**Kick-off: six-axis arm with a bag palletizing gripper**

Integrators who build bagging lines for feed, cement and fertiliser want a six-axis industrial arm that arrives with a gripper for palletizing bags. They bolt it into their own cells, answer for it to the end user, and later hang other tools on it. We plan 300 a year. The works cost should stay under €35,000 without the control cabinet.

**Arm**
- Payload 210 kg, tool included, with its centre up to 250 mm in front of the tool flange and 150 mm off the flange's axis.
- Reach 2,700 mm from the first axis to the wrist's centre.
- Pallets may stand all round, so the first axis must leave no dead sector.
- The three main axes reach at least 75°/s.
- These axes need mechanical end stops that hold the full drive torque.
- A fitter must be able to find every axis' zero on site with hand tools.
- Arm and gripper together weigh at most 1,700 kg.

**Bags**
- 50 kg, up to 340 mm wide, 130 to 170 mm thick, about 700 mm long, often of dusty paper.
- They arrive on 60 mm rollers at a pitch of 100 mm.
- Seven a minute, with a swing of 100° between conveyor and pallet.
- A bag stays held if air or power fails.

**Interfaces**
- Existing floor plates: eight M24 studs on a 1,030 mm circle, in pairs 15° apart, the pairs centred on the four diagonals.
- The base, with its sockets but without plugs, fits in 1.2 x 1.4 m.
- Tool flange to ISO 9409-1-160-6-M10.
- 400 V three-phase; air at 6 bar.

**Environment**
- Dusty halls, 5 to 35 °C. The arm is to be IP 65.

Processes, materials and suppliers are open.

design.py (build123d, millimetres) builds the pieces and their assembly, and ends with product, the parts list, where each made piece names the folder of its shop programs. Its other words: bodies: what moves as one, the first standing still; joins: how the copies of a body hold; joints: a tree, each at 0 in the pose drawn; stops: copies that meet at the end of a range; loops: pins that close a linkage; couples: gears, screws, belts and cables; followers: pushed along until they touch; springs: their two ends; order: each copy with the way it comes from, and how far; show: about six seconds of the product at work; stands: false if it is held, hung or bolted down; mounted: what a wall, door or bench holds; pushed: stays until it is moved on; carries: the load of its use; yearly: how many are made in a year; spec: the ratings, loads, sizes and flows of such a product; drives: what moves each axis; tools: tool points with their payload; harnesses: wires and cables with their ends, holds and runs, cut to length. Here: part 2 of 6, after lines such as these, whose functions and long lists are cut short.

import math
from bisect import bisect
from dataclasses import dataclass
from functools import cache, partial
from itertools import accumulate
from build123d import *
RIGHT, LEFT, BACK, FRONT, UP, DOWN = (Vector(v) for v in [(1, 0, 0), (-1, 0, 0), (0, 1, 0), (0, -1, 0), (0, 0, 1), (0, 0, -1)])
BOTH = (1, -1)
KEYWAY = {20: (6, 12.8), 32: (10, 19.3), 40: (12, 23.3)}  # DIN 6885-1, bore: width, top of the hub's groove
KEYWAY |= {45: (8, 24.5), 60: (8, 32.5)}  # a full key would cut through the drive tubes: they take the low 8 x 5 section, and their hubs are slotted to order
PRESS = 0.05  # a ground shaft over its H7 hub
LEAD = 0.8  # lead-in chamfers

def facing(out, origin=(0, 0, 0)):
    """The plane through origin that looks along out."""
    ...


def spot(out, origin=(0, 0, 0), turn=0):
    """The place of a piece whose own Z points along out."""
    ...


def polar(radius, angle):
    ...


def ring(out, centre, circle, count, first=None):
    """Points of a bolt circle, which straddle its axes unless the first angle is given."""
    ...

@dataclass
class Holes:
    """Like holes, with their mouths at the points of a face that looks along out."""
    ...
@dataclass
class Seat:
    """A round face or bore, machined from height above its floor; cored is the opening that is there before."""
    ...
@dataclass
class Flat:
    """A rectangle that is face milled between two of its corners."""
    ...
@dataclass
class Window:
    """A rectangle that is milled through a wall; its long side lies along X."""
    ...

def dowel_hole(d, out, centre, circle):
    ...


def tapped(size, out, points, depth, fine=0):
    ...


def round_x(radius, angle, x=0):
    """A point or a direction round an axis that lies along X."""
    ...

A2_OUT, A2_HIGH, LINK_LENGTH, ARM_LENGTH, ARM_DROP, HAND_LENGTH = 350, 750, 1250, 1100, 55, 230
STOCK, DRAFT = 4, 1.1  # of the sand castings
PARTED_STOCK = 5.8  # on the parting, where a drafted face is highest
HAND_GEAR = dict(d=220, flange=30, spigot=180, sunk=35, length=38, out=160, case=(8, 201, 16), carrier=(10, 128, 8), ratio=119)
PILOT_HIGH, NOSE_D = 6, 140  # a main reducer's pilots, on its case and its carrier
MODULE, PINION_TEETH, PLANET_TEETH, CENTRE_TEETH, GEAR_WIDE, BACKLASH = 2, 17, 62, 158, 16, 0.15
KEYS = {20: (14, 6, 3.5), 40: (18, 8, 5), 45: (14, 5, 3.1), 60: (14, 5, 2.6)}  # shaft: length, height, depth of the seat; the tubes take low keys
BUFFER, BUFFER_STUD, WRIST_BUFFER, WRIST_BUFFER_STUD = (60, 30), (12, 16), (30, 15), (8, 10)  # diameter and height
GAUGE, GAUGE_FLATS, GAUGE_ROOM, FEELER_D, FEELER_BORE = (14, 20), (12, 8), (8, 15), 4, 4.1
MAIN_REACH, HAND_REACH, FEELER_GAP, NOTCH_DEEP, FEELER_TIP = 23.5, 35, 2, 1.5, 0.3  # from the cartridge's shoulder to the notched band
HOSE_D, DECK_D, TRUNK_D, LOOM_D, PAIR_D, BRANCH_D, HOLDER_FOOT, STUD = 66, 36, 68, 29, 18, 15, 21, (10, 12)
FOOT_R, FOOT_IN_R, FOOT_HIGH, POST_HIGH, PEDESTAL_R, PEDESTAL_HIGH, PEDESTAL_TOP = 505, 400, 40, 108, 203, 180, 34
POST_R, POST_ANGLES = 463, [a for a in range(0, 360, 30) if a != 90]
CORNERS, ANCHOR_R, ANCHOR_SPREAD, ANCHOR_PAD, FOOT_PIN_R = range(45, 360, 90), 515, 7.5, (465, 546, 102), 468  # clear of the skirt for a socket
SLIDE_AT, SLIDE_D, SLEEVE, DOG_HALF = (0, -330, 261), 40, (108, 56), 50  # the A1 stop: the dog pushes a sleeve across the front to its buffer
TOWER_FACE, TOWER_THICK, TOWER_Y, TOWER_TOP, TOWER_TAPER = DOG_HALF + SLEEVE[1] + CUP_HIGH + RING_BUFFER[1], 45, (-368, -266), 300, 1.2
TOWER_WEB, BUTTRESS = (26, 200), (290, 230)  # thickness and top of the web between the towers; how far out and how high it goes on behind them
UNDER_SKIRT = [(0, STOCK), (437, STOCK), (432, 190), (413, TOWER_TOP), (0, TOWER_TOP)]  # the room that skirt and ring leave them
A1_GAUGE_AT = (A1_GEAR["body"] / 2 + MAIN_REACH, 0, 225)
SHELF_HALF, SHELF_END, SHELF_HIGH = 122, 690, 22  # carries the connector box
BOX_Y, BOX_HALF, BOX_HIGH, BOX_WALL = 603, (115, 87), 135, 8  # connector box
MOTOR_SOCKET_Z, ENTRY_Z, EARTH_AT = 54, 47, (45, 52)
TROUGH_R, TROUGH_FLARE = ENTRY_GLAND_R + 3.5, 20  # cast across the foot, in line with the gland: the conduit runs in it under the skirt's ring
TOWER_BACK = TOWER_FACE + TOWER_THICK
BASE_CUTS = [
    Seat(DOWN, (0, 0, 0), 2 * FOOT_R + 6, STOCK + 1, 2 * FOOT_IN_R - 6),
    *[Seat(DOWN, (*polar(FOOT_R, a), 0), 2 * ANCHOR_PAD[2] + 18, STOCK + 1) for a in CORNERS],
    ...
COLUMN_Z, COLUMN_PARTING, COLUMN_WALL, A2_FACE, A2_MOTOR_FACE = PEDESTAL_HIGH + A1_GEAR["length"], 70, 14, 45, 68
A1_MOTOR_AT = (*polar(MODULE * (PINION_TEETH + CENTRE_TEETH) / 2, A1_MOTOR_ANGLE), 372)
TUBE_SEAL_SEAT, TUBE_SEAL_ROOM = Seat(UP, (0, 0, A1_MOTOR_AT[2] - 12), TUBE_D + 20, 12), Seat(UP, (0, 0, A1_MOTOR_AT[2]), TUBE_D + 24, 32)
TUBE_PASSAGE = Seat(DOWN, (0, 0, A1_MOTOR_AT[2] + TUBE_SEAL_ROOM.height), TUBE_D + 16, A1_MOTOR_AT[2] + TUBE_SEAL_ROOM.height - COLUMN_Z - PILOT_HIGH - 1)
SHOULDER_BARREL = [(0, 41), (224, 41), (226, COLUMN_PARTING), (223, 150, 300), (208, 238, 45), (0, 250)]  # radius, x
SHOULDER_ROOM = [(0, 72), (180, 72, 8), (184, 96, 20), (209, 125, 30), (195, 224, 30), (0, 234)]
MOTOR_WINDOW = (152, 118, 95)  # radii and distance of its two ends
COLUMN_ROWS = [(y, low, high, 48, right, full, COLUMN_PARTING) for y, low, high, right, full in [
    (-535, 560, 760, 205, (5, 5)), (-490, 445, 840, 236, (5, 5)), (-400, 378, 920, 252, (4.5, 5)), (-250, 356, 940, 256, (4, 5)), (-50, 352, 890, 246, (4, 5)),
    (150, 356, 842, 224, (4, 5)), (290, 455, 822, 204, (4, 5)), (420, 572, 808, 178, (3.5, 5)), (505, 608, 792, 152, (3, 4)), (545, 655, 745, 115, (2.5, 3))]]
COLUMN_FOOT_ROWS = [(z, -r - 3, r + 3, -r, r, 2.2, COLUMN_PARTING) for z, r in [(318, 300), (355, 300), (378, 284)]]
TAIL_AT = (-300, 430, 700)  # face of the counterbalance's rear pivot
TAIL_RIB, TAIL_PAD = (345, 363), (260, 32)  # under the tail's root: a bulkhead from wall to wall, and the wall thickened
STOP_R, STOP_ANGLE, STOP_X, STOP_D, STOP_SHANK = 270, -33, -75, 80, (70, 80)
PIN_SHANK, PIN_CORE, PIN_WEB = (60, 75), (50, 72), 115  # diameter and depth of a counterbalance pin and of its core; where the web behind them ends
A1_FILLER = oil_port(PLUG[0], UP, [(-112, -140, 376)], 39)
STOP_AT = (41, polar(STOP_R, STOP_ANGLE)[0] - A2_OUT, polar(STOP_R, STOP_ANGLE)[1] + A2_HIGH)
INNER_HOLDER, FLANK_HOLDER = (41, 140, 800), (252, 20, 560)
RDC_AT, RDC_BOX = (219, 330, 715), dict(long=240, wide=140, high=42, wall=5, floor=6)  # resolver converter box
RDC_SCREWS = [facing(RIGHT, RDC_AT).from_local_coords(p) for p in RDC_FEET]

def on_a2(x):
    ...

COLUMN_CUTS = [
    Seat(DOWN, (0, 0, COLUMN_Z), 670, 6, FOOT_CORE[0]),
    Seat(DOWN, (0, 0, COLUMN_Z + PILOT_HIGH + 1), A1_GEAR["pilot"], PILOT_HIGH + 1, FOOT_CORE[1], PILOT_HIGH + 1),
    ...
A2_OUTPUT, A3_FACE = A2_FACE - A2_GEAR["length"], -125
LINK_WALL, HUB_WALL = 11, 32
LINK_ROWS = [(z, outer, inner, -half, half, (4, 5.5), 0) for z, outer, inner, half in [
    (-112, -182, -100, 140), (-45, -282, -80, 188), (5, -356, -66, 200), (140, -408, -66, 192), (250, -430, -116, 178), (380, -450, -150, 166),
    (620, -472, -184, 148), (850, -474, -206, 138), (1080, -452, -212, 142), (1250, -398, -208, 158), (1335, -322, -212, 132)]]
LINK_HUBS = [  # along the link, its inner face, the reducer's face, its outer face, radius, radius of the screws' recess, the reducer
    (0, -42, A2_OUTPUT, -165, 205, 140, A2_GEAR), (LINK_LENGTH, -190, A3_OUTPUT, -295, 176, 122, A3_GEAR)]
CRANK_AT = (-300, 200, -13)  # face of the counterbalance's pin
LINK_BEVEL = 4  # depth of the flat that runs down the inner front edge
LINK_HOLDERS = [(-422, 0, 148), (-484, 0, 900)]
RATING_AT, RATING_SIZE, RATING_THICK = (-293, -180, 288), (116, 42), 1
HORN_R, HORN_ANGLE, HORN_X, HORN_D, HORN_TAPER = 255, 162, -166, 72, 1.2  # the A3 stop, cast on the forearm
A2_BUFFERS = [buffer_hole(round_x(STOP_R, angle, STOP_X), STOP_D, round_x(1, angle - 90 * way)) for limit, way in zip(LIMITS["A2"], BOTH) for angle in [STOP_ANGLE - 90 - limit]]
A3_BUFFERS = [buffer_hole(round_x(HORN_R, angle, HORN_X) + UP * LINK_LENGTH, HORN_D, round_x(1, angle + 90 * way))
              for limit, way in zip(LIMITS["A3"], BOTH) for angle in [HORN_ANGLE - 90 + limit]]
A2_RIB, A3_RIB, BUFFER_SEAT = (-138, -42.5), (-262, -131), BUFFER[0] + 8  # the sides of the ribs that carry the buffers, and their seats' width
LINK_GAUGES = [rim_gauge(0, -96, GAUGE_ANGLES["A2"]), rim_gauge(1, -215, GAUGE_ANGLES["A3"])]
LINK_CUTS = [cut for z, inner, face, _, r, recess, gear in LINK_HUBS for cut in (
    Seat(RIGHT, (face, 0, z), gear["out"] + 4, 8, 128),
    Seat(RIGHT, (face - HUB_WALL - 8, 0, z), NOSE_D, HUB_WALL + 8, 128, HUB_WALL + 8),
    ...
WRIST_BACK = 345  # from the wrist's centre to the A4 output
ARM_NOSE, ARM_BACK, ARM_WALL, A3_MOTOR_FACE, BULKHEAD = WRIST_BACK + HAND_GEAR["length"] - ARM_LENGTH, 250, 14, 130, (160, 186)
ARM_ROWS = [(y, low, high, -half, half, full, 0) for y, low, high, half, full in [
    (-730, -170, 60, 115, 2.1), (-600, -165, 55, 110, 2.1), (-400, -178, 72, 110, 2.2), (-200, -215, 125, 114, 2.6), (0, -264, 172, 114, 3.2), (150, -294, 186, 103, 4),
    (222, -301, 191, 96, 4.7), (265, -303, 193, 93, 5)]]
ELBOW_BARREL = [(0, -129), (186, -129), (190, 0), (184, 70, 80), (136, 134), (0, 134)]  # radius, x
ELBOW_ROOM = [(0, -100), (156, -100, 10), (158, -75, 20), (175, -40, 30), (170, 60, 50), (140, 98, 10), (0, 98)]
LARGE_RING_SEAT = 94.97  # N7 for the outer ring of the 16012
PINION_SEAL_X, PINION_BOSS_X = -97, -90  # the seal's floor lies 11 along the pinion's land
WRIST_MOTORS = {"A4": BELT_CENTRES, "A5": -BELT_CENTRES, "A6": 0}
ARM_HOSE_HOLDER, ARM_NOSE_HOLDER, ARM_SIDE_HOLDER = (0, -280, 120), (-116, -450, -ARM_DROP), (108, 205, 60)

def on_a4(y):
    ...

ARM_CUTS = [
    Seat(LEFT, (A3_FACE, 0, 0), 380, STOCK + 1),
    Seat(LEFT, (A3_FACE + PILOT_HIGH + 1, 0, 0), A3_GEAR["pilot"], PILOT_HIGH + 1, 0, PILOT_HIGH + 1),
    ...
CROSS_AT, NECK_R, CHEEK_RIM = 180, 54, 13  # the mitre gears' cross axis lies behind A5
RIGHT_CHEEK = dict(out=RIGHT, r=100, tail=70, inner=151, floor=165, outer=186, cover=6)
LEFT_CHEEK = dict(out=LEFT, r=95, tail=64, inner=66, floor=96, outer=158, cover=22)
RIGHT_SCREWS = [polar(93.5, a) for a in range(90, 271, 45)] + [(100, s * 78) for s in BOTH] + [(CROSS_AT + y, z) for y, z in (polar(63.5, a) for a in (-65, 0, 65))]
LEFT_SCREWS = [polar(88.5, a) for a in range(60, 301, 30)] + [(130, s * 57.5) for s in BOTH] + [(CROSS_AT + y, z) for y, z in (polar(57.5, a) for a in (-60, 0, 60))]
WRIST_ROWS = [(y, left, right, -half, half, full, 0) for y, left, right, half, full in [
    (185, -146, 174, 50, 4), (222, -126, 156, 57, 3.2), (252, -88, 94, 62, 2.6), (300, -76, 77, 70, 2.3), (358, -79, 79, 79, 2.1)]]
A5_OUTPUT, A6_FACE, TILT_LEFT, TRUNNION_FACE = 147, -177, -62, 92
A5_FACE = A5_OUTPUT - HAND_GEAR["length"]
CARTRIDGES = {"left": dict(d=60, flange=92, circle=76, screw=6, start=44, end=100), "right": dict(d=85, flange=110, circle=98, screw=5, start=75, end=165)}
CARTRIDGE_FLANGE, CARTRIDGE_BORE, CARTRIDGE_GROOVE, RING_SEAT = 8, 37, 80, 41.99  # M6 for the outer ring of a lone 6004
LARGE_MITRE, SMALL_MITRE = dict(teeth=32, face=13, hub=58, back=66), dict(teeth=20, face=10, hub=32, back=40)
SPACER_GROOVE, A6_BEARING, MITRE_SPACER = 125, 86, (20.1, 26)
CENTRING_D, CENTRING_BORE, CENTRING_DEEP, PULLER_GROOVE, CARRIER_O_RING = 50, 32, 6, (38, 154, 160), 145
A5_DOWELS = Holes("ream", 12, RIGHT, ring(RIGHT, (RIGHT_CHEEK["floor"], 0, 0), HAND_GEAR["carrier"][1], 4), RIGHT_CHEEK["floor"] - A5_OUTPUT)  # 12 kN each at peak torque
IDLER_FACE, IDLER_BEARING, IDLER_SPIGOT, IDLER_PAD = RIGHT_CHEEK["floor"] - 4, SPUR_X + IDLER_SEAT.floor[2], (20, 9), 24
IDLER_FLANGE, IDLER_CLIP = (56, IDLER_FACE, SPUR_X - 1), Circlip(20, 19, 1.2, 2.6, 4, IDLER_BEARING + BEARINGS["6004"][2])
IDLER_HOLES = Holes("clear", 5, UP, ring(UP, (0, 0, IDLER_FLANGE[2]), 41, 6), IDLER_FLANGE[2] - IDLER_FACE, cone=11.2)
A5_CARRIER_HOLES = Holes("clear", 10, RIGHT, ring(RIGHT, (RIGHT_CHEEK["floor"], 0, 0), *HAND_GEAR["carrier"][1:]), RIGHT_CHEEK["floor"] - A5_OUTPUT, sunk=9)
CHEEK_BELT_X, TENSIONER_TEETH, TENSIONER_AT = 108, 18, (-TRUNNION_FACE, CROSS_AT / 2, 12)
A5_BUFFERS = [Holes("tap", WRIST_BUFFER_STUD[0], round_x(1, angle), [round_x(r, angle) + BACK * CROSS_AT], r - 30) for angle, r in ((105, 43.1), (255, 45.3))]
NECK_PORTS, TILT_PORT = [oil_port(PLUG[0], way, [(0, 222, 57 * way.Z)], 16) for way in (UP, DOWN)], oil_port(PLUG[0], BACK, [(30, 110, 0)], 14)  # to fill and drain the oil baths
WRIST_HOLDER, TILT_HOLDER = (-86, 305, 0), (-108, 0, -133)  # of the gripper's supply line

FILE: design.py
WRIST_CUTS = [
    Flat(RIGHT, (RIGHT_CHEEK["outer"], -102, -102), (RIGHT_CHEEK["outer"], 252, 102), 6),
    Seat(RIGHT, (157, CROSS_AT, 0), 111, 9, 76), Seat(RIGHT, (98, CROSS_AT, 0), 85, 59, 76, 59), Seat(RIGHT, (IDLER_FACE, CROSS_AT / 2, 0), IDLER_FLANGE[0] + 2, 5),
    Seat(RIGHT, (A5_OUTPUT - 5, 0, 0), CENTRING_D, 23, 0, 23), A5_DOWELS,
    A5_CARRIER_HOLES, Seat(RIGHT, (IDLER_FACE - IDLER_SPIGOT[1], CROSS_AT / 2, 0), *IDLER_SPIGOT, 0, IDLER_SPIGOT[1]),
    tapped(IDLER_HOLES.size, RIGHT, [(IDLER_FACE, CROSS_AT / 2 + p.X, p.Y) for p in IDLER_HOLES.points], 8.5),
    tapped(5, RIGHT, ring(RIGHT, (157, CROSS_AT, 0), CARTRIDGES["right"]["circle"], 4), 10),
    tapped(5, RIGHT, [(RIGHT_CHEEK["outer"], *p) for p in RIGHT_SCREWS], 12),
    Flat(LEFT, (-LEFT_CHEEK["outer"], -97, -97), (-LEFT_CHEEK["outer"], 246, 97), 6),
    *[cut for y, to, cored in ((0, 64, 0), (CROSS_AT, 42, 50)) for cut in (
        Seat(LEFT, (-TRUNNION_FACE, y, 0), 96, STOCK + 1, cored), Seat(LEFT, (-to, y, 0), 60, TRUNNION_FACE - to, cored, TRUNNION_FACE - to))],
    tapped(6, LEFT, [p for y in (0, CROSS_AT) for p in ring(LEFT, (-TRUNNION_FACE, y, 0), CARTRIDGES["left"]["circle"], 4)], 14),
    tapped(5, LEFT, [(-LEFT_CHEEK["outer"], *p) for p in LEFT_SCREWS], 12), Seat(LEFT, TENSIONER_AT, 42, STOCK + 1), tapped(8, LEFT, [TENSIONER_AT], 15),
    Seat(BACK, (0, WRIST_BACK, 0), 170, 6, 86), Seat(BACK, (0, CROSS_AT + LARGE_MITRE["back"], 0), 100, 99, 86, 99),
    tapped(10, BACK, ring(BACK, (0, WRIST_BACK, 0), *HAND_GEAR["carrier"][1:]), 21), dowel_hole(8, BACK, (0, WRIST_BACK, 0), HAND_GEAR["carrier"][1]),
    *A5_BUFFERS, *NECK_PORTS[0], *NECK_PORTS[1], tapped(STUD[0], LEFT, [WRIST_HOLDER], 15),
]
FORK_FACE, PAD_FACE = Seat(LEFT, (A5_OUTPUT, 0, 0), 170, 6), Seat(LEFT, (A5_OUTPUT, CROSS_AT / 2, 0), 2 * IDLER_PAD + 1, 6)
BELL_SCREWS = tapped(6, FRONT, [(s * 46, -108, -152) for s in BOTH], 12)  # beside the pad, they blank the threads for a hose bracket
TILT_CUTS = [
    *[cut for out, face in ((RIGHT, Vector(A5_FACE, 0, 0)), (DOWN, Vector(0, 0, A6_FACE))) for cut in (
        Seat(out, face, 240, 6, 168), Seat(out, face - out * 37, HAND_GEAR["spigot"], 37, 168, 37),
        tapped(8, out, ring(out, face, *HAND_GEAR["case"][1:]), 16), dowel_hole(8, out, face, HAND_GEAR["case"][1]))],
    Seat(DOWN, (0, 0, -A6_BEARING), RING_SEAT, 15, 32, 15), *TILT_PORT, BELL_SCREWS,
    Seat(LEFT, (TILT_LEFT, 0, 0), 184, 6, 82), Seat(LEFT, (TILT_LEFT + 18, 0, 0), LARGE_RING_SEAT, 18, 82, 18), tapped(STUD[0], LEFT, [TILT_HOLDER], 15),
]
FLANGE_D, FLANGE_THICK, FLANGE_RECESS = 200, HAND_LENGTH + A6_FACE - HAND_GEAR["length"], (100, 7)  # ISO 9409-1-160-6-M10
FLANGE_SEATS = [Seat(UP, (0, 0, FLANGE_THICK - FLANGE_RECESS[1]), *FLANGE_RECESS, 0, FLANGE_RECESS[1]), Seat(DOWN, (0, 0, 4), 60, 4, 0, 4)]
FLANGE_HOLES = Holes("clear", 10, UP, ring(UP, (0, 0, FLANGE_THICK), *HAND_GEAR["carrier"][1:]), FLANGE_THICK, sunk=10.5)
FLANGE_CUTS = [FLANGE_HOLES, Holes("tap", 10, UP, ring(UP, (0, 0, FLANGE_THICK), 160, 6), FLANGE_THICK),
               Holes("ream", 10, UP, [(-80, 0, FLANGE_THICK)], FLANGE_THICK), Holes("ream", 8, UP, [(HAND_GEAR["carrier"][1] / 2, 0, FLANGE_THICK)], FLANGE_THICK)]

# ---------------------------------------------------------------- Gripper, from the middle of the tool flange
ADAPTER_HIGH, PLATE_THICK, MOUNT_HALF = 32, 12, (123, 154)
MOUNT_Z = -ADAPTER_HIGH - PLATE_THICK
CELL, SLOT_LIP, BEAM_LENGTH, BEAM_Y, BEAM_Z = 30, 2.2, 690, 125, -100
BEAM_FACE, BEAM_TOP, BEAM_BOTTOM = BEAM_Y + CELL / 2, BEAM_Z + CELL, BEAM_Z - CELL
HANGER_X, HANGER_WIDE, HANGER_PITCH = 89, 68, 23
PIVOT_X, PIVOT_Z, FORK_OPEN, FORK_SWING, LEVER_LENGTH, LEVER_THICK = 182, -179, 46, 52, 91, 20
BLOCK_HALF, BLOCK_R, BLOCK_SCREW = 54, 34, 44
SWING_Y, SWING_HUB_R, LOCK_D = 150, 42, 50
SWING_OUTLINE = [(0, 0), (15, -39), (42, -108, 10), (42, -232), (68, -232, 8), (70, -84, 60), (80, -38, 40), (60, -2, 30), (29, 30)]  # fork closed, from its pivot
WEB_FROM, WEB_WIDE, WEB_THICK = 14, 56, 3
TINE_D, TINE_PITCH, TINE_COUNT, TINE_BEND, TINE_OUT, TINE_ROOT, TINE_HEEL, TINE_TIP, TINE_CHAMFER = 14, 100, 7, 21, 15, -103, -283, -165, 2
RACK_SIDE, RACK_LENGTH, RACK_Z = 20, 620, (-128, -216)
TRUNNION_X, TRUNNION_Z, TRUNNION_Y, FORK_STROKE = 315, -94, (40, 70), 80
SADDLE_X, SADDLE_SHEET = (208, 288, 338), 3
DOUBLER_THICK = 6  # a plate on top of each saddle takes the cylinder's pull from its ears
BAR_X, BAR_LENGTH, BAR_Z, BAR_STROKE, CARRIER_LENGTH, CARRIER_SIDE = 82, 450, -315, 80, 430, 40
CARRIER_Z = BAR_Z + CELL + CARRIER_SIDE / 2
REGULATOR_X, VALVE_SIZE = 182, (88, 60, 45)
PIVOT_STEPS = [(25.01, -161, -110), (31, -110, -106), (38, -106, -LEVER_THICK / 2), (40 + PRESS, -LEVER_THICK / 2, LEVER_THICK / 2), (44, LEVER_THICK / 2, 16), (38, 16, 106), (31, 106, 110), (25.01, 110, 161)]
PIVOT_KEYS = [(40, 0)]
ADAPTER_HOLES = Holes("clear", 10, UP, ring(UP, (0, 0, ADAPTER_HIGH), 160, 6), ADAPTER_HIGH, sunk=11)
MOUNT_SCREWS = [(s * 28, t * 70) for s in BOTH for t in BOTH]
ADAPTER_CUTS = [ADAPTER_HOLES, tapped(10, UP, [(*p, ADAPTER_HIGH) for p in MOUNT_SCREWS], 21), Holes("ream", 10, UP, [(-80, 0, ADAPTER_HIGH)], ADAPTER_HIGH)]
GUIDE_SCREWS = [(s * 17, t * 23) for s in BOTH for t in BOTH]
MOUNT_HOLES = Holes("clear", 10, DOWN, [(*p, 0) for p in MOUNT_SCREWS], PLATE_THICK)
GUIDE_HOLES = Holes("clear", 6, UP, [(s * BAR_X + x, y, PLATE_THICK) for s in BOTH for x, y in GUIDE_SCREWS], PLATE_THICK, sunk=6.5)
HANGER_TOP_HOLES = Holes("clear", 6, UP, [(s * HANGER_X + u * HANGER_PITCH, t * (BEAM_FACE + PLATE_THICK / 2), PLATE_THICK) for s in BOTH for t in BOTH for u in BOTH], PLATE_THICK, sunk=6.5)
MOUNT_CUTS = [MOUNT_HOLES, GUIDE_HOLES, HANGER_TOP_HOLES]
HANGER_HOLES = Holes("clear", 6, UP, [(k * HANGER_PITCH, s * CELL / 2, PLATE_THICK) for k in (-1, 0, 1) for s in BOTH], PLATE_THICK)
HANGER_CUTS = [HANGER_HOLES, tapped(6, BACK, [(s * HANGER_PITCH, MOUNT_Z - BEAM_Z, PLATE_THICK / 2) for s in BOTH], 17)]
BLOCK_HOLES = Holes("clear", 6, FRONT, [(s * BLOCK_SCREW, BEAM_BOTTOM - PIVOT_Z - PLATE_THICK, CELL / 2) for s in BOTH], PLATE_THICK)
BLOCK_CUTS = [Seat(UP, (0, 0, CELL - 12), 46.98, 12, 0, 12), Seat(UP, (0, 0, -1), 42, CELL - 11), BLOCK_HOLES]
LEVER_CUTS = [Seat(UP, (0, 0, -1), 40, LEVER_THICK + 1, 0, LEVER_THICK + 1), Holes("ream", 12, UP, [(LEVER_LENGTH, 0, LEVER_THICK)], LEVER_THICK)]
WEB_WAY = (Vector(SWING_OUTLINE[2][:2]) - Vector(SWING_OUTLINE[1])).normalized()
WEB_HOLES = Holes("clear", 5, UP, [(x, s * SWING_Y, WEB_THICK) for s in BOTH for x in (10, WEB_WIDE - 10)], WEB_THICK)
SWING_CUTS = [Seat(UP, (0, 0, -1), LOCK_D, PLATE_THICK + 1, 0, PLATE_THICK + 1), tapped(6, LEFT, [(SWING_OUTLINE[3][0], z, PLATE_THICK / 2) for z in RACK_Z], 17),
              tapped(5, WEB_WAY.cross(UP), [Vector(*SWING_OUTLINE[1], PLATE_THICK / 2) + WEB_WAY * (WEB_FROM + x) for x, _, _ in WEB_HOLES.points[:2]], 15)]
RACK_HOLES = Holes("clear", 6, LEFT, [(-RACK_SIDE / 2, s * SWING_Y, 0) for s in BOTH], RACK_SIDE)
TRUNNION_THICK = TRUNNION_Y[1] - TRUNNION_Y[0]
TRUNNION_CUTS = [Holes("ream", 18, UP, [(0, 0, TRUNNION_THICK)], TRUNNION_THICK), tapped(6, BACK, [(s * 14, BEAM_TOP - TRUNNION_Z, TRUNNION_THICK / 2) for s in BOTH], 15)]
BAR_HOLES = Holes("clear", 6, FRONT, [(0, -CELL, s * 19) for s in BOTH], 2 * CELL, sunk=40.5)
CARRIER_HOLES = Holes("clear", 6, FRONT, [(0, -CARRIER_SIDE / 2, z) for _, _, z in BAR_HOLES.points], CARRIER_SIDE)

# ---------------------------------------------------------------- Sheet metal: the flat face, flanges on its edges, holes in the blank
def beyond(thick, *legs):
    """How far out in the blank a place lies behind square bends."""
    return sum(math.pi / 2 * 1.38 * thick + leg for leg in legs)


GUARD_Y, GUARD_LOW = -42, COLUMN_Z + 6
GUARD_CORNERS = [(-366, GUARD_LOW), (-318, GUARD_LOW), (-318, 400, 8), (-200, 440, 20), (-200, 690, 30), (-292, 716, 10), (-292, 575, 34), (-368, 575, 34), (-368, 716, 10),
                 (-404, 764, 8), (-418, 764), (-423, 751), (-475, 615), (-478, 607), (-475, 599), (-382, 351), (-376, GUARD_LOW + 6), (-366, GUARD_LOW + 6)]
GUARD_FEET = [(-342, y) for y in (10, 130)]
GUARD = dict(thick=3, base=GUARD_CORNERS, flanges=[(*GUARD_CORNERS[k:k + 2], [(-90, leg)]) for k, leg in ((0, 190), (11, 300), (14, 300))],
             holes=[(x, GUARD_LOW - beyond(3, y - GUARD_Y - 3), 10) for x, y in GUARD_FEET])
SADDLE_Y = BEAM_FACE - SADDLE_SHEET + 0.1
SADDLE_HALF = [(SADDLE_X[1], TRUNNION_Y[0], 5), (SADDLE_X[2], TRUNNION_Y[0], 4), (SADDLE_X[2], 80, 8), (SADDLE_X[1], 112, 8), (SADDLE_X[1], SADDLE_Y), (SADDLE_X[0], SADDLE_Y)]
SADDLE_MIDDLE = (SADDLE_X[0] + SADDLE_X[1]) / 2
SADDLE_FEET = [(SADDLE_MIDDLE + t * 25, s * BEAM_Y) for s in BOTH for t in BOTH]
SADDLE_SCREWS = [(TRUNNION_X + x, s * sum(TRUNNION_Y) / 2) for s in BOTH for x, _, _ in TRUNNION_CUTS[1].points]
SADDLE = dict(thick=SADDLE_SHEET, base=SADDLE_HALF + [(x, -y, *r) for x, y, *r in SADDLE_HALF[::-1]],
              flanges=[((SADDLE_X[s > 0], s * SADDLE_Y), (SADDLE_X[s < 0], s * SADDLE_Y), [(-90, 22)]) for s in BOTH],
              holes=[(*p, 6.6) for p in SADDLE_SCREWS] + [(*p, 7) for p in SADDLE_FEET] + [(SADDLE_MIDDLE, s * (SADDLE_Y + beyond(SADDLE_SHEET, CELL / 2 - SADDLE_SHEET)), 7) for s in BOTH])


# ================================================================ Features
def outline(corners):
    """A flat face through corners (x, y); a third number rounds that corner."""
    points, ends = [Vector(*c[:2]) for c in corners], []
    for k, corner in enumerate(corners):
        at = points[k]
        if len(corner) < 3:
            ends.append([at])
            continue
        a, b = (points[k - 1] - at).normalized(), (points[(k + 1) % len(points)] - at).normalized()
        half = math.radians(a.get_angle(b)) / 2
        ends.append([at + a * (corner[2] / math.tan(half)), at + (a + b).normalized() * (corner[2] / math.sin(half) - corner[2]), at + b * (corner[2] / math.tan(half))])
    arcs = [Edge.make_three_point_arc(*e) for e in ends if len(e) == 3]
    lines = [Edge.make_line(p[-1], q[0]) for p, q in zip(ends, ends[1:] + ends[:1]) if (p[-1] - q[0]).length > 1e-6]
    return Face(Wire(arcs + lines))


def oblong(x0, x1, y0, y1, r=0):
    return outline([(x, y, r) if r else (x, y) for x, y in [(x0, y0), (x1, y0), (x1, y1), (x0, y1)]])


def teardrop(r0, r1, apart):
    """The outline round a circle at the origin and one further along X."""
    lean = math.degrees(math.acos((r0 - r1) / apart))
    (ax, ay), (bx, by) = polar(r0, lean), polar(r1, lean)
    return Face(Wire([Edge.make_three_point_arc((ax, ay), (-r0, 0), (ax, -ay)), Edge.make_line((ax, -ay), (apart + bx, -by)),
                      Edge.make_three_point_arc((apart + bx, -by), (apart + r1, 0), (apart + bx, by)), Edge.make_line((apart + bx, by), (ax, ay))]))


def turn(corners, on=Plane.XY, mode=Mode.ADD):
    """Revolves corners (radius, height) about the plane's normal."""
    revolve(outline(corners).moved(on.location * Plane.XZ.location), Axis(on.origin, on.z_dir), mode=mode)


def pad(face, z0, z1, on=Plane.XY, mode=Mode.ADD, taper=0):
    """Extrudes a flat face from z0 to z1 above the plane."""
    extrude(face.moved(on.offset(z0).location), z1 - z0, dir=on.z_dir, taper=taper, mode=mode)


def boss(d, z0, z1, on=Plane.XY, mode=Mode.ADD):
    pad(Face(Wire.make_circle(d / 2)), z0, z1, on, mode)


def bore(d, z0, z1, on=Plane.XY):
    boss(d, z0, z1, on, Mode.SUBTRACT)


def band(inner, outer, z0, z1, mode=Mode.ADD):
    turn([(inner / 2, z0), (outer / 2, z0), (outer / 2, z1), (inner / 2, z1)], mode=mode)


def cutters(cut):
    """What a seat or a set of holes takes away."""
    if isinstance(cut, Flat):
        plane = facing(cut.out, cut.corner)
        far = plane.to_local_coords(Vector(cut.opposite))
        return [Solid.extrude(oblong(0, far.X, 0, far.Y).moved(plane.location), cut.out * cut.stock)]
    if isinstance(cut, Window):
        return [Solid.extrude(cut.face(), cut.out * -cut.depth)]
    r = cut.d / 2
    if isinstance(cut, Seat):
        rim = [(r, cut.mouth - LEAD), (r + LEAD, cut.mouth)] if cut.mouth else [(r, cut.height)]
        corners, points = [(0, 0), (r, 0), *rim, (0, cut.height)], [cut.floor]
    else:
        small, points = cut.drill_d / 2, cut.points
        top = [(cut.sunk_d / 2, 0), (cut.sunk_d / 2, -cut.sunk), (r, -cut.sunk)] if cut.sunk else [(cut.cone / 2, 0), (r, r - cut.cone / 2)] if cut.cone else [(r, 0)]
        pilot = [(small, -cut.depth), (small, -cut.drill_depth)] if small < r else []
        end = [(0, -cut.depth)] if cut.through else [*pilot, (0, -cut.drill_depth - small / math.tan(math.radians(59)))]
        corners = [(0, 0), *top, (r, -cut.depth), *end]
    tool = Solid.revolve(outline(corners).moved(Plane.XZ.location), 360, Axis.Z)
    return [tool.moved(spot(cut.out, p)) for p in points]


def machine(*cuts):
    for cut in cuts:
        add(cutters(cut), mode=Mode.SUBTRACT)


def section(x, y0, y1, z0, z1, above, below, mid):
    """A rounded outline across X, widest at the height mid, from where both halves lean in by three times the draft. Fullness 2 is an ellipse, 6 nearly square."""
    y, half, edges = (y0 + y1) / 2, (y1 - y0) / 2, []
    for high, power in ((z1 - mid, above), (z0 - mid, below)):
        lean = math.tan(math.radians(3 * DRAFT)) * abs(high)
        turns = [k * math.pi / 400 for k in range(401)]
        rise = [math.sin(t) ** (2 / power) if 0 < k < 400 else 0 for k, t in enumerate(turns)]
        fine = [(x, y + (half - lean * r) * math.copysign(abs(math.cos(t)) ** (2 / power), math.cos(t)), mid + high * r) for t, r in zip(turns, rise)]
        run = [0, *accumulate(math.dist(a, b) for a, b in zip(fine, fine[1:]))]
        stations = [(bisect(run, s := run[-1] * k / 12) - 1, s) for k in range(1, 12)]
        points = [Vector(fine[i]) + (Vector(fine[i + 1]) - Vector(fine[i])) * ((s - run[i]) / (run[i + 1] - run[i])) for i, s in stations]
        ways = [Vector(0, -lean, way * high).normalized() * min(run[-1] / 12, 2 * abs(high)) for way in BOTH]
        edges.append(Edge.make_spline([Vector(fine[0]), *points, Vector(fine[-1])], ways, parameters=list(range(13)), scale=False))
    return Wire(edges)


def sections(rows, wall, count):
    """Outlines at roughly even steps along the skin through rows (x, y0, y1, z0, z1, fullness, parting), or those inside a wall."""
    rows = [(*r[:5], *(r[5] if isinstance(r[5], tuple) else (r[5], r[5])), r[6]) for r in rows]
    near = [(rows[max(k - 1, 0)], rows[min(k + 1, len(rows) - 1)]) for k in range(len(rows))]
    rows = [(r[0], *(r[i] + wall * math.hypot(1, (b[i] - a[i]) / (b[0] - a[0])) * (1 if i % 2 else -1) for i in range(1, 5)), *r[5:]) for r, (a, b) in zip(rows, near)]
    steps = [math.hypot(b[0] - a[0], max(abs(v - u) for u, v in zip(a[1:5], b[1:5]))) for a, b in zip(rows, rows[1:])]
    rates = [[(v - u) / h for u, v in zip(a, b)] for a, b, h in zip(rows, rows[1:], steps)]
    slopes = [rates[0], *([2 * p * q / (p + q) if p * q > 0 else 0 for p, q in zip(a, b)] for a, b in zip(rates, rates[1:])), rates[-1]]
    wires = []
    for i in range(count):
        s, k = i * sum(steps) / (count - 1), 0
        while k < len(steps) - 1 and s > steps[k]:
            s, k = s - steps[k], k + 1
        t, h = s / steps[k], steps[k]
        row = [(1 + 2 * t) * (1 - t) ** 2 * a + t * (1 - t) ** 2 * h * p + t * t * (3 - 2 * t) * b + t * t * (t - 1) * h * q for a, b, p, q in zip(rows[k], rows[k + 1], slopes[k], slopes[k + 1])]
        wires.append(section(*row))
    return wires


def sculpted(rows, on, wall=0, count=20):
    """A smooth solid along the plane's X through the rows, or the room inside its wall."""
    return Solid.make_loft([wire.moved(on.location) for wire in sections(rows, wall, count)])


def bevel(rows, on, out, deep, count):
    """What a flat takes off the corner of such a solid that looks along out."""
    side, wires = RIGHT.cross(out) * 70, []
    for k, wire in enumerate(sections(rows, 0, count)[2:-2]):
        crest = max((wire.position_at(t / 400) for t in range(400)), key=out.dot)
        floor = crest - out * (deep * min(1, (k - 1) / 2, (count - 6 - k) / 2))
        wires.append(Wire.make_polygon([floor - side, floor + side, floor + out * 50]).moved(on.location))
    return Solid.make_loft(wires)


def drafted(shape, out, pull, start, end, parting=0, draft=DRAFT):
    """Trims a shape that lies along the parting to start and end, with draft on both end faces."""
    fall = min(12, (end - start - 1) / 2)
    reach = fall / math.tan(math.radians(draft))
    corners = [(start, parting), (start + fall, parting - reach), (end - fall, parting - reach), (end, parting), (end - fall, parting + reach), (start + fall, parting + reach)]
    with BuildPart(mode=Mode.PRIVATE) as trimmed:
        add(shape)
        pad(outline(corners), -2000, 2000, Plane((0, 0, 0), x_dir=out, z_dir=out.cross(pull)), Mode.INTERSECT)
    return trimmed.part


def revolved(corners, out, pull, through=(0, 0, 0)):
    with BuildPart(mode=Mode.PRIVATE) as shape:
        turn(corners, Plane(Vector(through) - out * Vector(through).dot(out), x_dir=out.cross(pull), z_dir=out))
    return shape.part


def drum(r, out, pull, start, end, through=(0, 0, 0), edge=0):
    """A round boss or core print that lies along the parting; edge rounds its far end."""
    far = [(r, end - 2, edge), (0, end + 3)] if edge else [(r, end + 1), (0, end + 1)]
    return drafted(revolved([(0, start - 1), (r, start - 1), *far], out, pull, through), out, pull, start, end, Vector(through).dot(pull))


def stub(r, out, face, length, mode=Mode.ADD):
    """A drafted boss or core print along the pull, which ends at the point face."""
    turn([(0, -length), (r + 0.05 * length, -length), (r, 0), (0, 0)], facing(out, face), mode)


def dimple(holes, r, flare, deep):
    """A flat cast seat round a hole's mouth."""
    turn([(0, 0), (r, 0), (r + flare, deep), (0, deep)], facing(holes.out, holes.points[0]), Mode.SUBTRACT)


def tower(x0, x1, y0, y1, at, top):
    """A drafted block on the base's parting, which has these sides at the height at."""
    grown = (at - STOCK) * math.tan(math.radians(TOWER_TAPER))
    pad(oblong(x0 - grown, x1 + grown, y0 - grown, y1 + grown), STOCK, top, taper=TOWER_TAPER)


def buffer_rib(buffers, x0, x1, *middle):
    """A rib across the link arm with a buffer's seat at each end; middle are the corners (y, z) between the seats' outer and between their inner edges."""
    (a, b), (c, d) = ([tuple(holes.points[0] + holes.out.cross(RIGHT) * s * BUFFER_SEAT / 2)[1:] for s in BOTH] for holes in buffers)
    face = outline([a, b, *middle[0], c, d, *middle[1]]).moved(Plane.YZ.offset(x0 - 1).location)
    return drafted(Solid.extrude(face, RIGHT * (x1 - x0 + 2)), RIGHT, BACK, x0, x1)


def notch(d, angle, z):
    """The V that a gauge's feeler finds, in a band of diameter d."""
    r = d / 2 - NOTCH_DEEP - FEELER_TIP
    pad(outline([(r, 0), (r + 3, -3), (r + 3, 3)]).rotate(Axis.Z, angle), z - 3.5, z + 3.5, mode=Mode.SUBTRACT)


def spanner_flats(across, z0, z1):
    for s in BOTH:
        pad(oblong(s * across / 2, s * across, -across, across), z0, z1, mode=Mode.SUBTRACT)


def hexagon(flats):
    return outline([polar(flats / math.sqrt(3), 60 * k) for k in range(6)])


def keyed_bore(d, z0, z1, tight=0):
    width, top = KEYWAY[d]
    bore(d - tight, z0, z1)
    pad(oblong(0, top, -width / 2, width / 2), z0, z1, mode=Mode.SUBTRACT)


def key_face(d, at=0):
    length, width = KEYS[d][0], KEYWAY[d][0]
    return teardrop(width / 2, width / 2, length - width).moved(Pos(0, at - (length - width) / 2) * Rot(0, 0, 90))


def keyseats(keys):
    for d, at in keys:
        pad(key_face(d, at), d / 2 - KEYS[d][2], d, Plane.YZ, Mode.SUBTRACT)


def stepped(steps, edge=LEAD):
    """The outline of a shaft from its steps (diameter, from, to), with chamfered ends; a gap between two steps is a cone."""
    points = [(d / 2, z) for d, *ends in steps for z in ends]
    (r0, z0), (r1, z1) = points[0], points[-1]
    return [(r0 - edge, z0), (r0, z0 + edge), *points[1:-1], (r1, z1 - edge), (r1 - edge, z1)]


def spindle(steps, edge=LEAD):
    points = stepped(steps, edge)
    turn([(0, points[0][1]), *points, (0, points[-1][1])])


def flank(module, teeth, backlash, beyond=0):
    """Radius and half angle of an involute tooth of 20 degrees, from root to tip."""
    pitch, pressure = module * teeth / 2, math.radians(20)
    base, root, tip = pitch * math.cos(pressure), pitch - 1.25 * module, pitch + module + beyond
    half = (math.pi * module / 2 - backlash) / (2 * pitch) + math.tan(pressure) - pressure
    radii = [root] * (root < base) + [max(base, root) + (tip - max(base, root)) * t for t in (0, 0.15, 0.4, 0.7, 1)]
    return [(r, math.degrees(half - math.tan(a) + a)) for r in radii for a in [math.acos(min(base / r, 1))]]


@cache
def gear_face(module, teeth, backlash=BACKLASH, beyond=0):
    side, edges = flank(module, teeth, backlash, beyond), []
    for k in range(teeth):
        rise, fall = ([polar(r, 360 * k / teeth - s * a) for r, a in side] for s in BOTH)
        for points in (rise, fall):
            edges += [Edge.make_three_point_arc(points[-5], points[-3], points[-1])] + ([Edge.make_line(*points[:2])] if len(points) > 5 else [])
        edges += [Edge.make_line(rise[-1], fall[-1]), Edge.make_line(fall[0], polar(side[0][0], 360 * (k + 1) / teeth - side[0][1]))]
    return Face(Wire(edges))


def spline_teeth(spline):
    """Cuts the gaps between the teeth of a shaft."""
    tip, start, end = spline.blank
    pad(Face(Wire.make_circle(tip), [gear_face(spline.module, spline.teeth, spline.play, 0.2).outer_wire()]), start, end, mode=Mode.SUBTRACT)


def socket_face(spline):
    return gear_face(spline.module, spline.teeth, -spline.play, spline.module / 4)


def spline_socket(spline, z0, z1):
    turn([(0, z1), *bore_profile(spline.bore, z0, z1), (0, z0)], mode=Mode.SUBTRACT)
    pad(socket_face(spline), z0, z1, mode=Mode.SUBTRACT)


def clip_groove(clip):
    floor, *ends = clip.groove
    band(*sorted([floor, 2 * clip.d - floor]), *ends, Mode.SUBTRACT)


def meshing(turned, teeth, toward, mate):
    """How far a wheel of mate teeth is turned to mesh with one that sees it at the angle toward."""
    return toward + 180 + 180 / mate - (turned - toward) * teeth / mate


def pierced(face, holes):
    return Face(face.outer_wire(), [Wire.make_circle(d / 2, Plane((x, y, 0))) for x, y, d in holes if face.is_inside((x, y, 0))])


def strip(p, q, start, end):
    """The part of a blank from start to end beyond its edge p to q."""
    p, q = Vector(p), Vector(q)
    out = (q - p).normalized().cross(UP)
    return outline([tuple(v)[:2] for v in (p + out * start, p + out * end, q + out * end, q + out * start)])


def bend_allowance(angle, thick):
    return math.radians(abs(angle)) * 1.38 * thick


def folded(sheet):
    """Sheet metal with inner radii of one thickness. Flanges are (p, q, [(angle, leg), ...]) on edges that run counterclockwise; holes lie in the flat."""
    thick = sheet["thick"]
    with BuildPart(mode=Mode.PRIVATE) as metal:
        pad(pierced(outline(sheet["base"]), sheet["holes"]), 0, thick)
        for p, q, legs in sheet["flanges"]:
            along = (Vector(q) - Vector(p)).normalized()
            out, run, fold = along.cross(UP), 0, Location()
            for angle, leg in legs:
                a, b = Vector(p) + out * run, Vector(q) + out * run
                hinge = Axis(a + UP * (2 * thick if angle > 0 else -thick), along * -math.copysign(1, angle))
                add(Solid.revolve(Face(Wire.make_polygon([a, b, b + UP * thick, a + UP * thick])), abs(angle), hinge).moved(fold))
                fold = fold * Pos(hinge.position) * Location((0, 0, 0), hinge.direction, abs(angle)) * Pos(-hinge.position - out * bend_allowance(angle, thick))
                run += bend_allowance(angle, thick)
                pad(pierced(strip(p, q, run, run + leg), sheet["holes"]), 0, thick, Plane(fold))
                run += leg
    return metal.part


def slotted_profile(across, up, cell):
    """An aluminium profile of square cells with slots 8."""
    slot, corners = [(4.1, 0), (4.1, SLOT_LIP), (8.25, SLOT_LIP), (8.25, 4.8), (4.1, 9)], []
    for k, (wide, high) in enumerate([(across, up), (up, across)] * 2):
        side = [(cell * (n + 0.5 - wide / 2) + s * x, y - cell * high / 2) for n in range(wide) for s in (-1, 1) for x, y in slot[::-s]]
        c, s = (round(v) for v in polar(1, 90 * k))
        corners += [(c * x - s * y, s * x + c * y, *r) for x, y, *r in [*side, (cell * wide / 2, -cell * high / 2, 3.5)]]
    cores = [Wire.make_circle(3.4, Plane((cell * (i + 0.5 - across / 2), cell * (j + 0.5 - up / 2), 0))) for i in range(across) for j in range(up)]
    voids = {(1, 1): [], (1, 2): [oblong(-12.5, 12.5, -4.5, 4.5, 1.5)], (2, 2): [oblong(-10, 10, -10, 10, 2), *(oblong(-4.5, 4.5, 12.5, 27.5, 1.5).moved(Rot(0, 0, a)) for a in (90, 270))]}[across, up]
    return Face(outline(corners).outer_wire(), cores + [void.outer_wire() for void in voids])


# ================================================================ Castings: skin, cored room, machining
def casting(skin, room, cuts):
    with BuildPart() as cast:
        add(skin)
        if room:
            add(room, mode=Mode.SUBTRACT)
        machine(*cuts)
    return cast.part


@cache
def base_room():
    """The hollow under the pedestal, its bore, and the cables' arch."""
    under = PEDESTAL_HIGH - PEDESTAL_TOP - STOCK
    arch = outline([(-62, STOCK), (62, STOCK), (52, 125, 35), (-52, 125, 35)]).moved(facing(FRONT, (0, 150, 0)).location)
    with BuildPart() as room:
        turn([(0, -30), (192, -30), (194, STOCK), (186, under, 8), (65, under), (62, PEDESTAL_HIGH + 35), (0, PEDESTAL_HIGH + 35)])
        add(drafted(Solid.extrude(arch, BACK * 100), BACK, UP, 152, 240, STOCK))
    return room.part

@cache
def base_skin():
    top = PEDESTAL_HIGH + STOCK
    with BuildPart() as skin:
        turn([(FOOT_IN_R + 1, -STOCK), (FOOT_R - 1, -STOCK), (FOOT_R, STOCK), (FOOT_R - 3, FOOT_HIGH + STOCK, 6), (FOOT_IN_R + 3, FOOT_HIGH + STOCK, 6), (FOOT_IN_R, STOCK)])
        mouth = FOOT_IN_R - TROUGH_FLARE
        turn([(0, mouth), (TROUGH_R + TROUGH_FLARE, mouth), (TROUGH_R, FOOT_IN_R + TROUGH_FLARE, 40), (TROUGH_R, BOX_Y), (0, BOX_Y)], facing(BACK, (0, 0, SHELF_HIGH + ENTRY_Z)), Mode.SUBTRACT)
        turn([(0, STOCK), (210, STOCK), (PEDESTAL_R, top), (0, top)])
        for angle in POST_ANGLES:
            with BuildPart(mode=Mode.PRIVATE) as rib:
                pad(outline([(-12, STOCK), (12, STOCK), (8, 170), (-8, 170)]), 190, 460, Plane.YZ)
                pad(outline([(200, STOCK), (450, STOCK), (450, 90), (196, 160)]), -20, 20, Plane.XZ, Mode.INTERSECT)
                pad(oblong(POST_R - 18, POST_R + 16, -24, 24, 10), FOOT_HIGH - 10, POST_HIGH + STOCK, taper=2)
            add(rib.part.moved(Rot(0, 0, angle)))
        pad(oblong(-SHELF_HALF, SHELF_HALF, 440, SHELF_END, 20), STOCK, SHELF_HIGH, taper=3)
        inner, outer, half = ANCHOR_PAD
        for angle in CORNERS:
            for way, high in ((UP, FOOT_HIGH), (DOWN, 2 * STOCK)):
                pad(oblong(inner, outer, -half, half, 34).rotate(Axis.Z, angle), 0, high, facing(way, (0, 0, STOCK)), taper=3)
        # The A1 stop's towers and the web between them, and the gauge's tower
        (_, y, z), (web, web_top) = SLIDE_AT, TOWER_WEB
        with BuildPart(mode=Mode.PRIVATE) as stop:
            tower(-TOWER_BACK, TOWER_BACK, y - web / 2, y + web / 2, STOCK, web_top)
            for s in BOTH:
                tower(*sorted([s * TOWER_FACE, s * TOWER_BACK]), *TOWER_Y, z, TOWER_TOP)
                tower(*sorted([s * TOWER_FACE, s * BUTTRESS[0]]), y - web / 2, y + web / 2, STOCK, BUTTRESS[1])
            turn(UNDER_SKIRT, mode=Mode.INTERSECT)
        add(stop.part)
        x, _, z = A1_GAUGE_AT
        tower(x - 17, x, -13, 13, z, z + 13)
    return skin.part


@cache
def make_base():
    return casting(base_skin(), base_room(), BASE_CUTS)


def column_prints():
    with BuildPart() as prints:
        pad(teardrop(*MOTOR_WINDOW), 130, 320, facing(RIGHT, on_a2(0)), taper=1.5)
        stub(82, LEFT, on_a2(-10), 90)
        stub(80, LEFT, (-5, 15, 545), 90)
        stub(22, RIGHT, (250, *TAIL_AT[1:]), 110)
        stub(24, LEFT, LEFT * 45 + STOP_AT, 50)
        stub(PIN_CORE[0] / 2 - 3, LEFT, LEFT * 60 + TAIL_AT, 60)
    return prints.part


@cache
def column_skin():
    with BuildPart() as skin:
        add(sculpted(COLUMN_ROWS, Plane.YZ, count=30))
        turn(SHOULDER_BARREL, facing(RIGHT, on_a2(0)))
        add(drafted(sculpted(COLUMN_FOOT_ROWS, Plane((0, 0, 0), x_dir=UP, z_dir=RIGHT), count=8), UP, RIGHT, COLUMN_Z - PARTED_STOCK, 375, COLUMN_PARTING, 1))
        # The A1 motor's pad
        ridge = teardrop(122, 128, 185).moved(Pos(*A1_MOTOR_AT[:2], 340))
        add(drafted(Solid.extrude(ridge, UP * 50), UP, RIGHT, 342, 381, COLUMN_PARTING))
        x, y, z = A1_FILLER[0].floor
        add(drafted(Solid.extrude(teardrop(18, 24, 200).moved(Pos(x, y, 350)), UP * 40), UP, RIGHT, 352, z + 6, COLUMN_PARTING))
        # The tail that carries the counterbalance
        turn([(0, -60), (92, -60), (80, -20, 60), (56, STOCK - TAIL_AT[0]), (0, STOCK - TAIL_AT[0])], facing(LEFT, (0, *TAIL_AT[1:])))
        for p in RDC_SCREWS:
            stub(11, RIGHT, p, 21 if p.Y < RDC_AT[1] else 45)
        stub(STOP_D / 2 + 14, LEFT, STOP_AT, 20)
        stub(17, LEFT, INNER_HOLDER, 24)
        stub(17, RIGHT, FLANK_HOLDER, 22)
    return skin.part


@cache
def column_room():
    with BuildPart() as room:
        add(sculpted([(*row[:6], 95) for row in COLUMN_ROWS[1:-1]], Plane.YZ, COLUMN_WALL))
        bore(480, 30, 92, facing(RIGHT, on_a2(0)))
        bore(TUBE_SEAL_ROOM.d + 22, COLUMN_Z, TUBE_PASSAGE.floor[2] + 12)
        for out, at in ((LEFT, INNER_HOLDER), (RIGHT, FLANK_HOLDER)):
            bore(34, -30, 0, facing(out, at))
        turn(SHOULDER_ROOM, facing(RIGHT, on_a2(0)))
        bore(STOP_D + 28, -STOP_SHANK[1] - 18, 0, facing(LEFT, STOP_AT))
        bore(TAIL_PAD[0], 0, TAIL_PAD[1], facing(RIGHT, (COLUMN_ROWS[0][3], *TAIL_AT[1:])))
        turn([(30, TAIL_RIB[0]), (300, TAIL_RIB[0]), (300, TAIL_RIB[1]), (30, TAIL_RIB[1])], facing(BACK, (130, 0, 620)), Mode.SUBTRACT)
        turn([(0, -90), (66, -90), (65, -20), (47, -TAIL_AT[0] - PIN_WEB, 20), (0, -TAIL_AT[0] - PIN_WEB)], facing(LEFT, (0, *TAIL_AT[1:])))
        boss(PIN_CORE[0], -PIN_CORE[1], 0, facing(LEFT, TAIL_AT))
        boss(53, -STOP_SHANK[1] - 25, -5, facing(LEFT, STOP_AT))
        add(column_prints())
    return room.part


@cache
def make_column():
    return casting(column_skin(), column_room(), [*COLUMN_CUTS, TUBE_PASSAGE, TUBE_SEAL_SEAT, TUBE_SEAL_ROOM])


def crank_lug(r, x0, x1):
    """A drafted lug from the A2 hub out to the counterbalance's pin."""
    lug = teardrop(r, r + 6, 110).moved(spot(RIGHT, (x0 - 1, *CRANK_AT[1:]), 180))
    return drafted(Solid.extrude(lug, RIGHT * (x1 - x0 + 2)), RIGHT, BACK, x0, x1)


def link_prints():
    with BuildPart() as prints:
        for z, inner, face, _, _, recess, gear in LINK_HUBS:
            add(drum(recess, LEFT, BACK, HUB_WALL + STOCK - face, 520, (0, 0, z)))
            add(drum(gear["body"] / 2 + 5, RIGHT, BACK, face + STOCK, inner + 60, (0, 0, z)))
        add(crank_lug(PIN_CORE[0] / 2 + 1, CRANK_AT[0] - 120, CRANK_AT[0] + 2))
    return prints.part


@cache
def link_skin():
    with BuildPart() as skin:
        add(sculpted(LINK_ROWS, Plane.ZX, count=30))
        add(bevel(LINK_ROWS, Plane.ZX, (BACK + DOWN).normalized(), LINK_BEVEL, 30), mode=Mode.SUBTRACT)
        for z, inner, _, outer, r, _, _ in LINK_HUBS:
            add(drum(r, LEFT, BACK, -inner, -outer, (0, 0, z), edge=22))
        add(buffer_rib(A2_BUFFERS, *A2_RIB, [(245, 199), (0, 204), (-194, -40), (-239, -207)], []))
        dimple(LINK_GAUGES[0], GAUGE[0] / 2 + 3, 12, 26)
        add(buffer_rib(A3_BUFFERS, *A3_RIB, [(0, LINK_LENGTH - 202)], [(0, LINK_LENGTH - 262)]))
        add(crank_lug(52, CRANK_AT[0] - 7, -125))
        for at in LINK_HOLDERS:
            add(drum(18, LEFT, BACK, -at[0] - 22, STOCK - at[0], at))
        wide, high = RATING_SIZE
        pad(oblong(-wide / 2 - 5, wide / 2 + 5, -high / 2 - 5, high / 2 + 5, 7), -14, 0, facing(FRONT, RATING_AT), taper=10)
    return skin.part


@cache
def link_room():
    with BuildPart() as room:
        add(sculpted(LINK_ROWS[2:-1], Plane.ZX, LINK_WALL))
        for (z, _, face, _, _, recess, gear), way, neck in zip(LINK_HUBS, (UP, DOWN), (-265, -350)):
            bore(2 * recess + 2 * LINK_WALL + 4, 0, 500, facing(LEFT, (0, 0, z)))
            bore(gear["body"] + 38, 0, 24 - face, facing(LEFT, (0, 0, z)))
            boss(100, 60, 200, facing(way, (neck, 0, z)))
        for at in LINK_HOLDERS:
            bore(34, -30, 0, facing(LEFT, at))
        bore(140, -14, 120, facing(LEFT, CRANK_AT))
        bore(100, -130, 0, facing(LEFT, CRANK_AT))
        boss(PIN_CORE[0], -PIN_CORE[1], 10, facing(LEFT, CRANK_AT))
        pad(teardrop(PIN_CORE[0] / 2, PIN_CORE[0] / 2, 90).rotate(Axis.Z, 180), PIN_WEB, PIN_WEB + 30, facing(RIGHT, CRANK_AT))
        for z, _, face, _, _, _, _ in LINK_HUBS:
            boss(NOSE_D - 10, -face - 20, 50 - face, facing(LEFT, (0, 0, z)))
        add(link_prints())
    return room.part


@cache
def make_link_arm():
    return casting(link_skin(), link_room(), LINK_CUTS)


def forearm_prints():
    with BuildPart() as prints:
        add(drum(85, FRONT, RIGHT, 590, 50 - ARM_NOSE, on_a4(0)))
        window = oblong(-60, 60, -212, 212, 59).moved(facing(BACK, on_a4(200)).location)
        add(drafted(Solid.extrude(window, BACK * 120), BACK, RIGHT, 202, 315))
        stub(81, RIGHT, (A3_MOTOR_FACE + 50, 0, 0), 90)
    return prints.part


@cache
def forearm_skin():
    with BuildPart() as skin:
        add(drafted(sculpted(ARM_ROWS, Plane.YZ), BACK, RIGHT, ARM_NOSE - PARTED_STOCK, ARM_BACK + PARTED_STOCK, draft=1))
        turn(ELBOW_BARREL, Plane.YZ)
        boss(36, -28, 0, facing(UP, ARM_HOSE_HOLDER))
        root = Face(Wire.make_circle(HORN_D / 2 - (HORN_X + BUFFER[0] / 2 - 4) * math.tan(math.radians(HORN_TAPER))))
        pad(root, 0, BUFFER[0] / 2 - HORN_X, facing(LEFT, round_x(HORN_R, HORN_ANGLE)), taper=HORN_TAPER)
        stub(17, RIGHT, ARM_SIDE_HOLDER, 20)
        stub(15, LEFT, ARM_NOSE_HOLDER, 14)
    return skin.part


@cache
def forearm_room():
    with BuildPart() as room:
        add(sculpted(ARM_ROWS[1:-1], Plane.YZ, ARM_WALL))
        turn(ELBOW_ROOM, Plane.YZ)
        turn([(156, -130), (192, -130), (188, -83), (157, -83)], Plane.YZ, Mode.SUBTRACT)
        bore(76, A3_FACE, PINION_BOSS_X, Plane.YZ)
        horn = facing(LEFT, round_x(HORN_R, HORN_ANGLE))
        bore(HORN_D + 20, 0, 120, horn)
        turn([(0, -5), (20, -5), (15, -HORN_X, 10), (0, -HORN_X)], horn)
        bore(600, *BULKHEAD, facing(BACK, on_a4(0)))
        for z in WRIST_MOTORS.values():
            boss(82, BULKHEAD[0] - 5, BULKHEAD[1] + 5, facing(BACK, (0, 0, z - ARM_DROP)))
        bore(34, -38, 0, facing(UP, ARM_HOSE_HOLDER))
        bore(28, -30, 0, facing(RIGHT, ARM_SIDE_HOLDER))
        bore(28, -30, 0, facing(LEFT, ARM_NOSE_HOLDER))
        add(forearm_prints())
    return room.part


@cache
def make_forearm():
    return casting(forearm_skin(), forearm_room(), ARM_CUTS)


def cheek_face(cheek, inset=0):
    """The right cheek is a teardrop; the left one is waisted to let the tilt housing swing by."""
    r, tail = cheek["r"] - inset, cheek["tail"] - inset
    with BuildSketch(mode=Mode.PRIVATE) as sketch:
        add(teardrop(r if cheek is RIGHT_CHEEK else tail, tail, CROSS_AT))
        if cheek is LEFT_CHEEK:
            Circle(r)
    return sketch.sketch.face()


def cheek_block(cheek, inset, start, end):
    return Solid.extrude(cheek_face(cheek, inset).moved(facing(cheek["out"]).offset(start).location), cheek["out"] * (end - start))


def wrist_prints():
    with BuildPart() as prints:
        for cheek in (RIGHT_CHEEK, LEFT_CHEEK):
            add(drafted(cheek_block(cheek, CHEEK_RIM, cheek["floor"], 240), cheek["out"], UP, 60, cheek["outer"] + 40))
        add(drum(44, BACK, UP, CROSS_AT, WRIST_BACK + 50))
    return prints.part


@cache
def wrist_skin():
    with BuildPart() as skin:
        add(drafted(sculpted(WRIST_ROWS, Plane((0, 0, 0), x_dir=BACK, z_dir=DOWN), count=14), BACK, UP, 100, WRIST_BACK + PARTED_STOCK))
        boss(2 * NECK_R, -80, 160, facing(RIGHT, (0, CROSS_AT, 0)))
        for cheek in (RIGHT_CHEEK, LEFT_CHEEK):
            add(drafted(cheek_block(cheek, 0, 50, 200), cheek["out"], UP, cheek["inner"], cheek["outer"] + PARTED_STOCK))
        for r, y in ((80, 0), (IDLER_PAD, CROSS_AT / 2)):
            add(drum(r, RIGHT, UP, A5_OUTPUT - STOCK, 160, (0, y, 0)))
        for seat, _ in NECK_PORTS:
            stub(14, seat.out, seat.out * 3 + seat.floor, 10)
        for holes in A5_BUFFERS:
            dimple(holes, WRIST_BUFFER[0] / 2 + 1, 5, 14)
        add(drum(14, LEFT, UP, 66, -WRIST_HOLDER[0], WRIST_HOLDER))
    return skin.part


@cache
def wrist_room():
    with BuildPart() as room:
        turn([(0, -110), (26, -110), (26, -43), (45, -43, 8), (45, 100), (38.5, 100), (38.5, 175), (0, 175)], facing(RIGHT, (0, CROSS_AT, 0)))
        add(wrist_prints())
        for holes in A5_BUFFERS:
            turn([(0, 31), (15, 31), (26, 40), (26, NECK_R), (0, NECK_R)], facing(holes.out, (0, CROSS_AT, 0)), Mode.SUBTRACT)
    return room.part


@cache
def make_wrist_body():
    return casting(wrist_skin(), wrist_room(), [FORK_FACE, PAD_FACE, *WRIST_CUTS])


def tilt_prints():
    with BuildPart() as prints:
        add(drum(85, RIGHT, BACK, 55, A5_FACE + 45))
        add(drum(42, LEFT, BACK, 20, 45 - TILT_LEFT))
        add(drum(85, DOWN, BACK, 139, 45 - A6_FACE))
    return prints.part
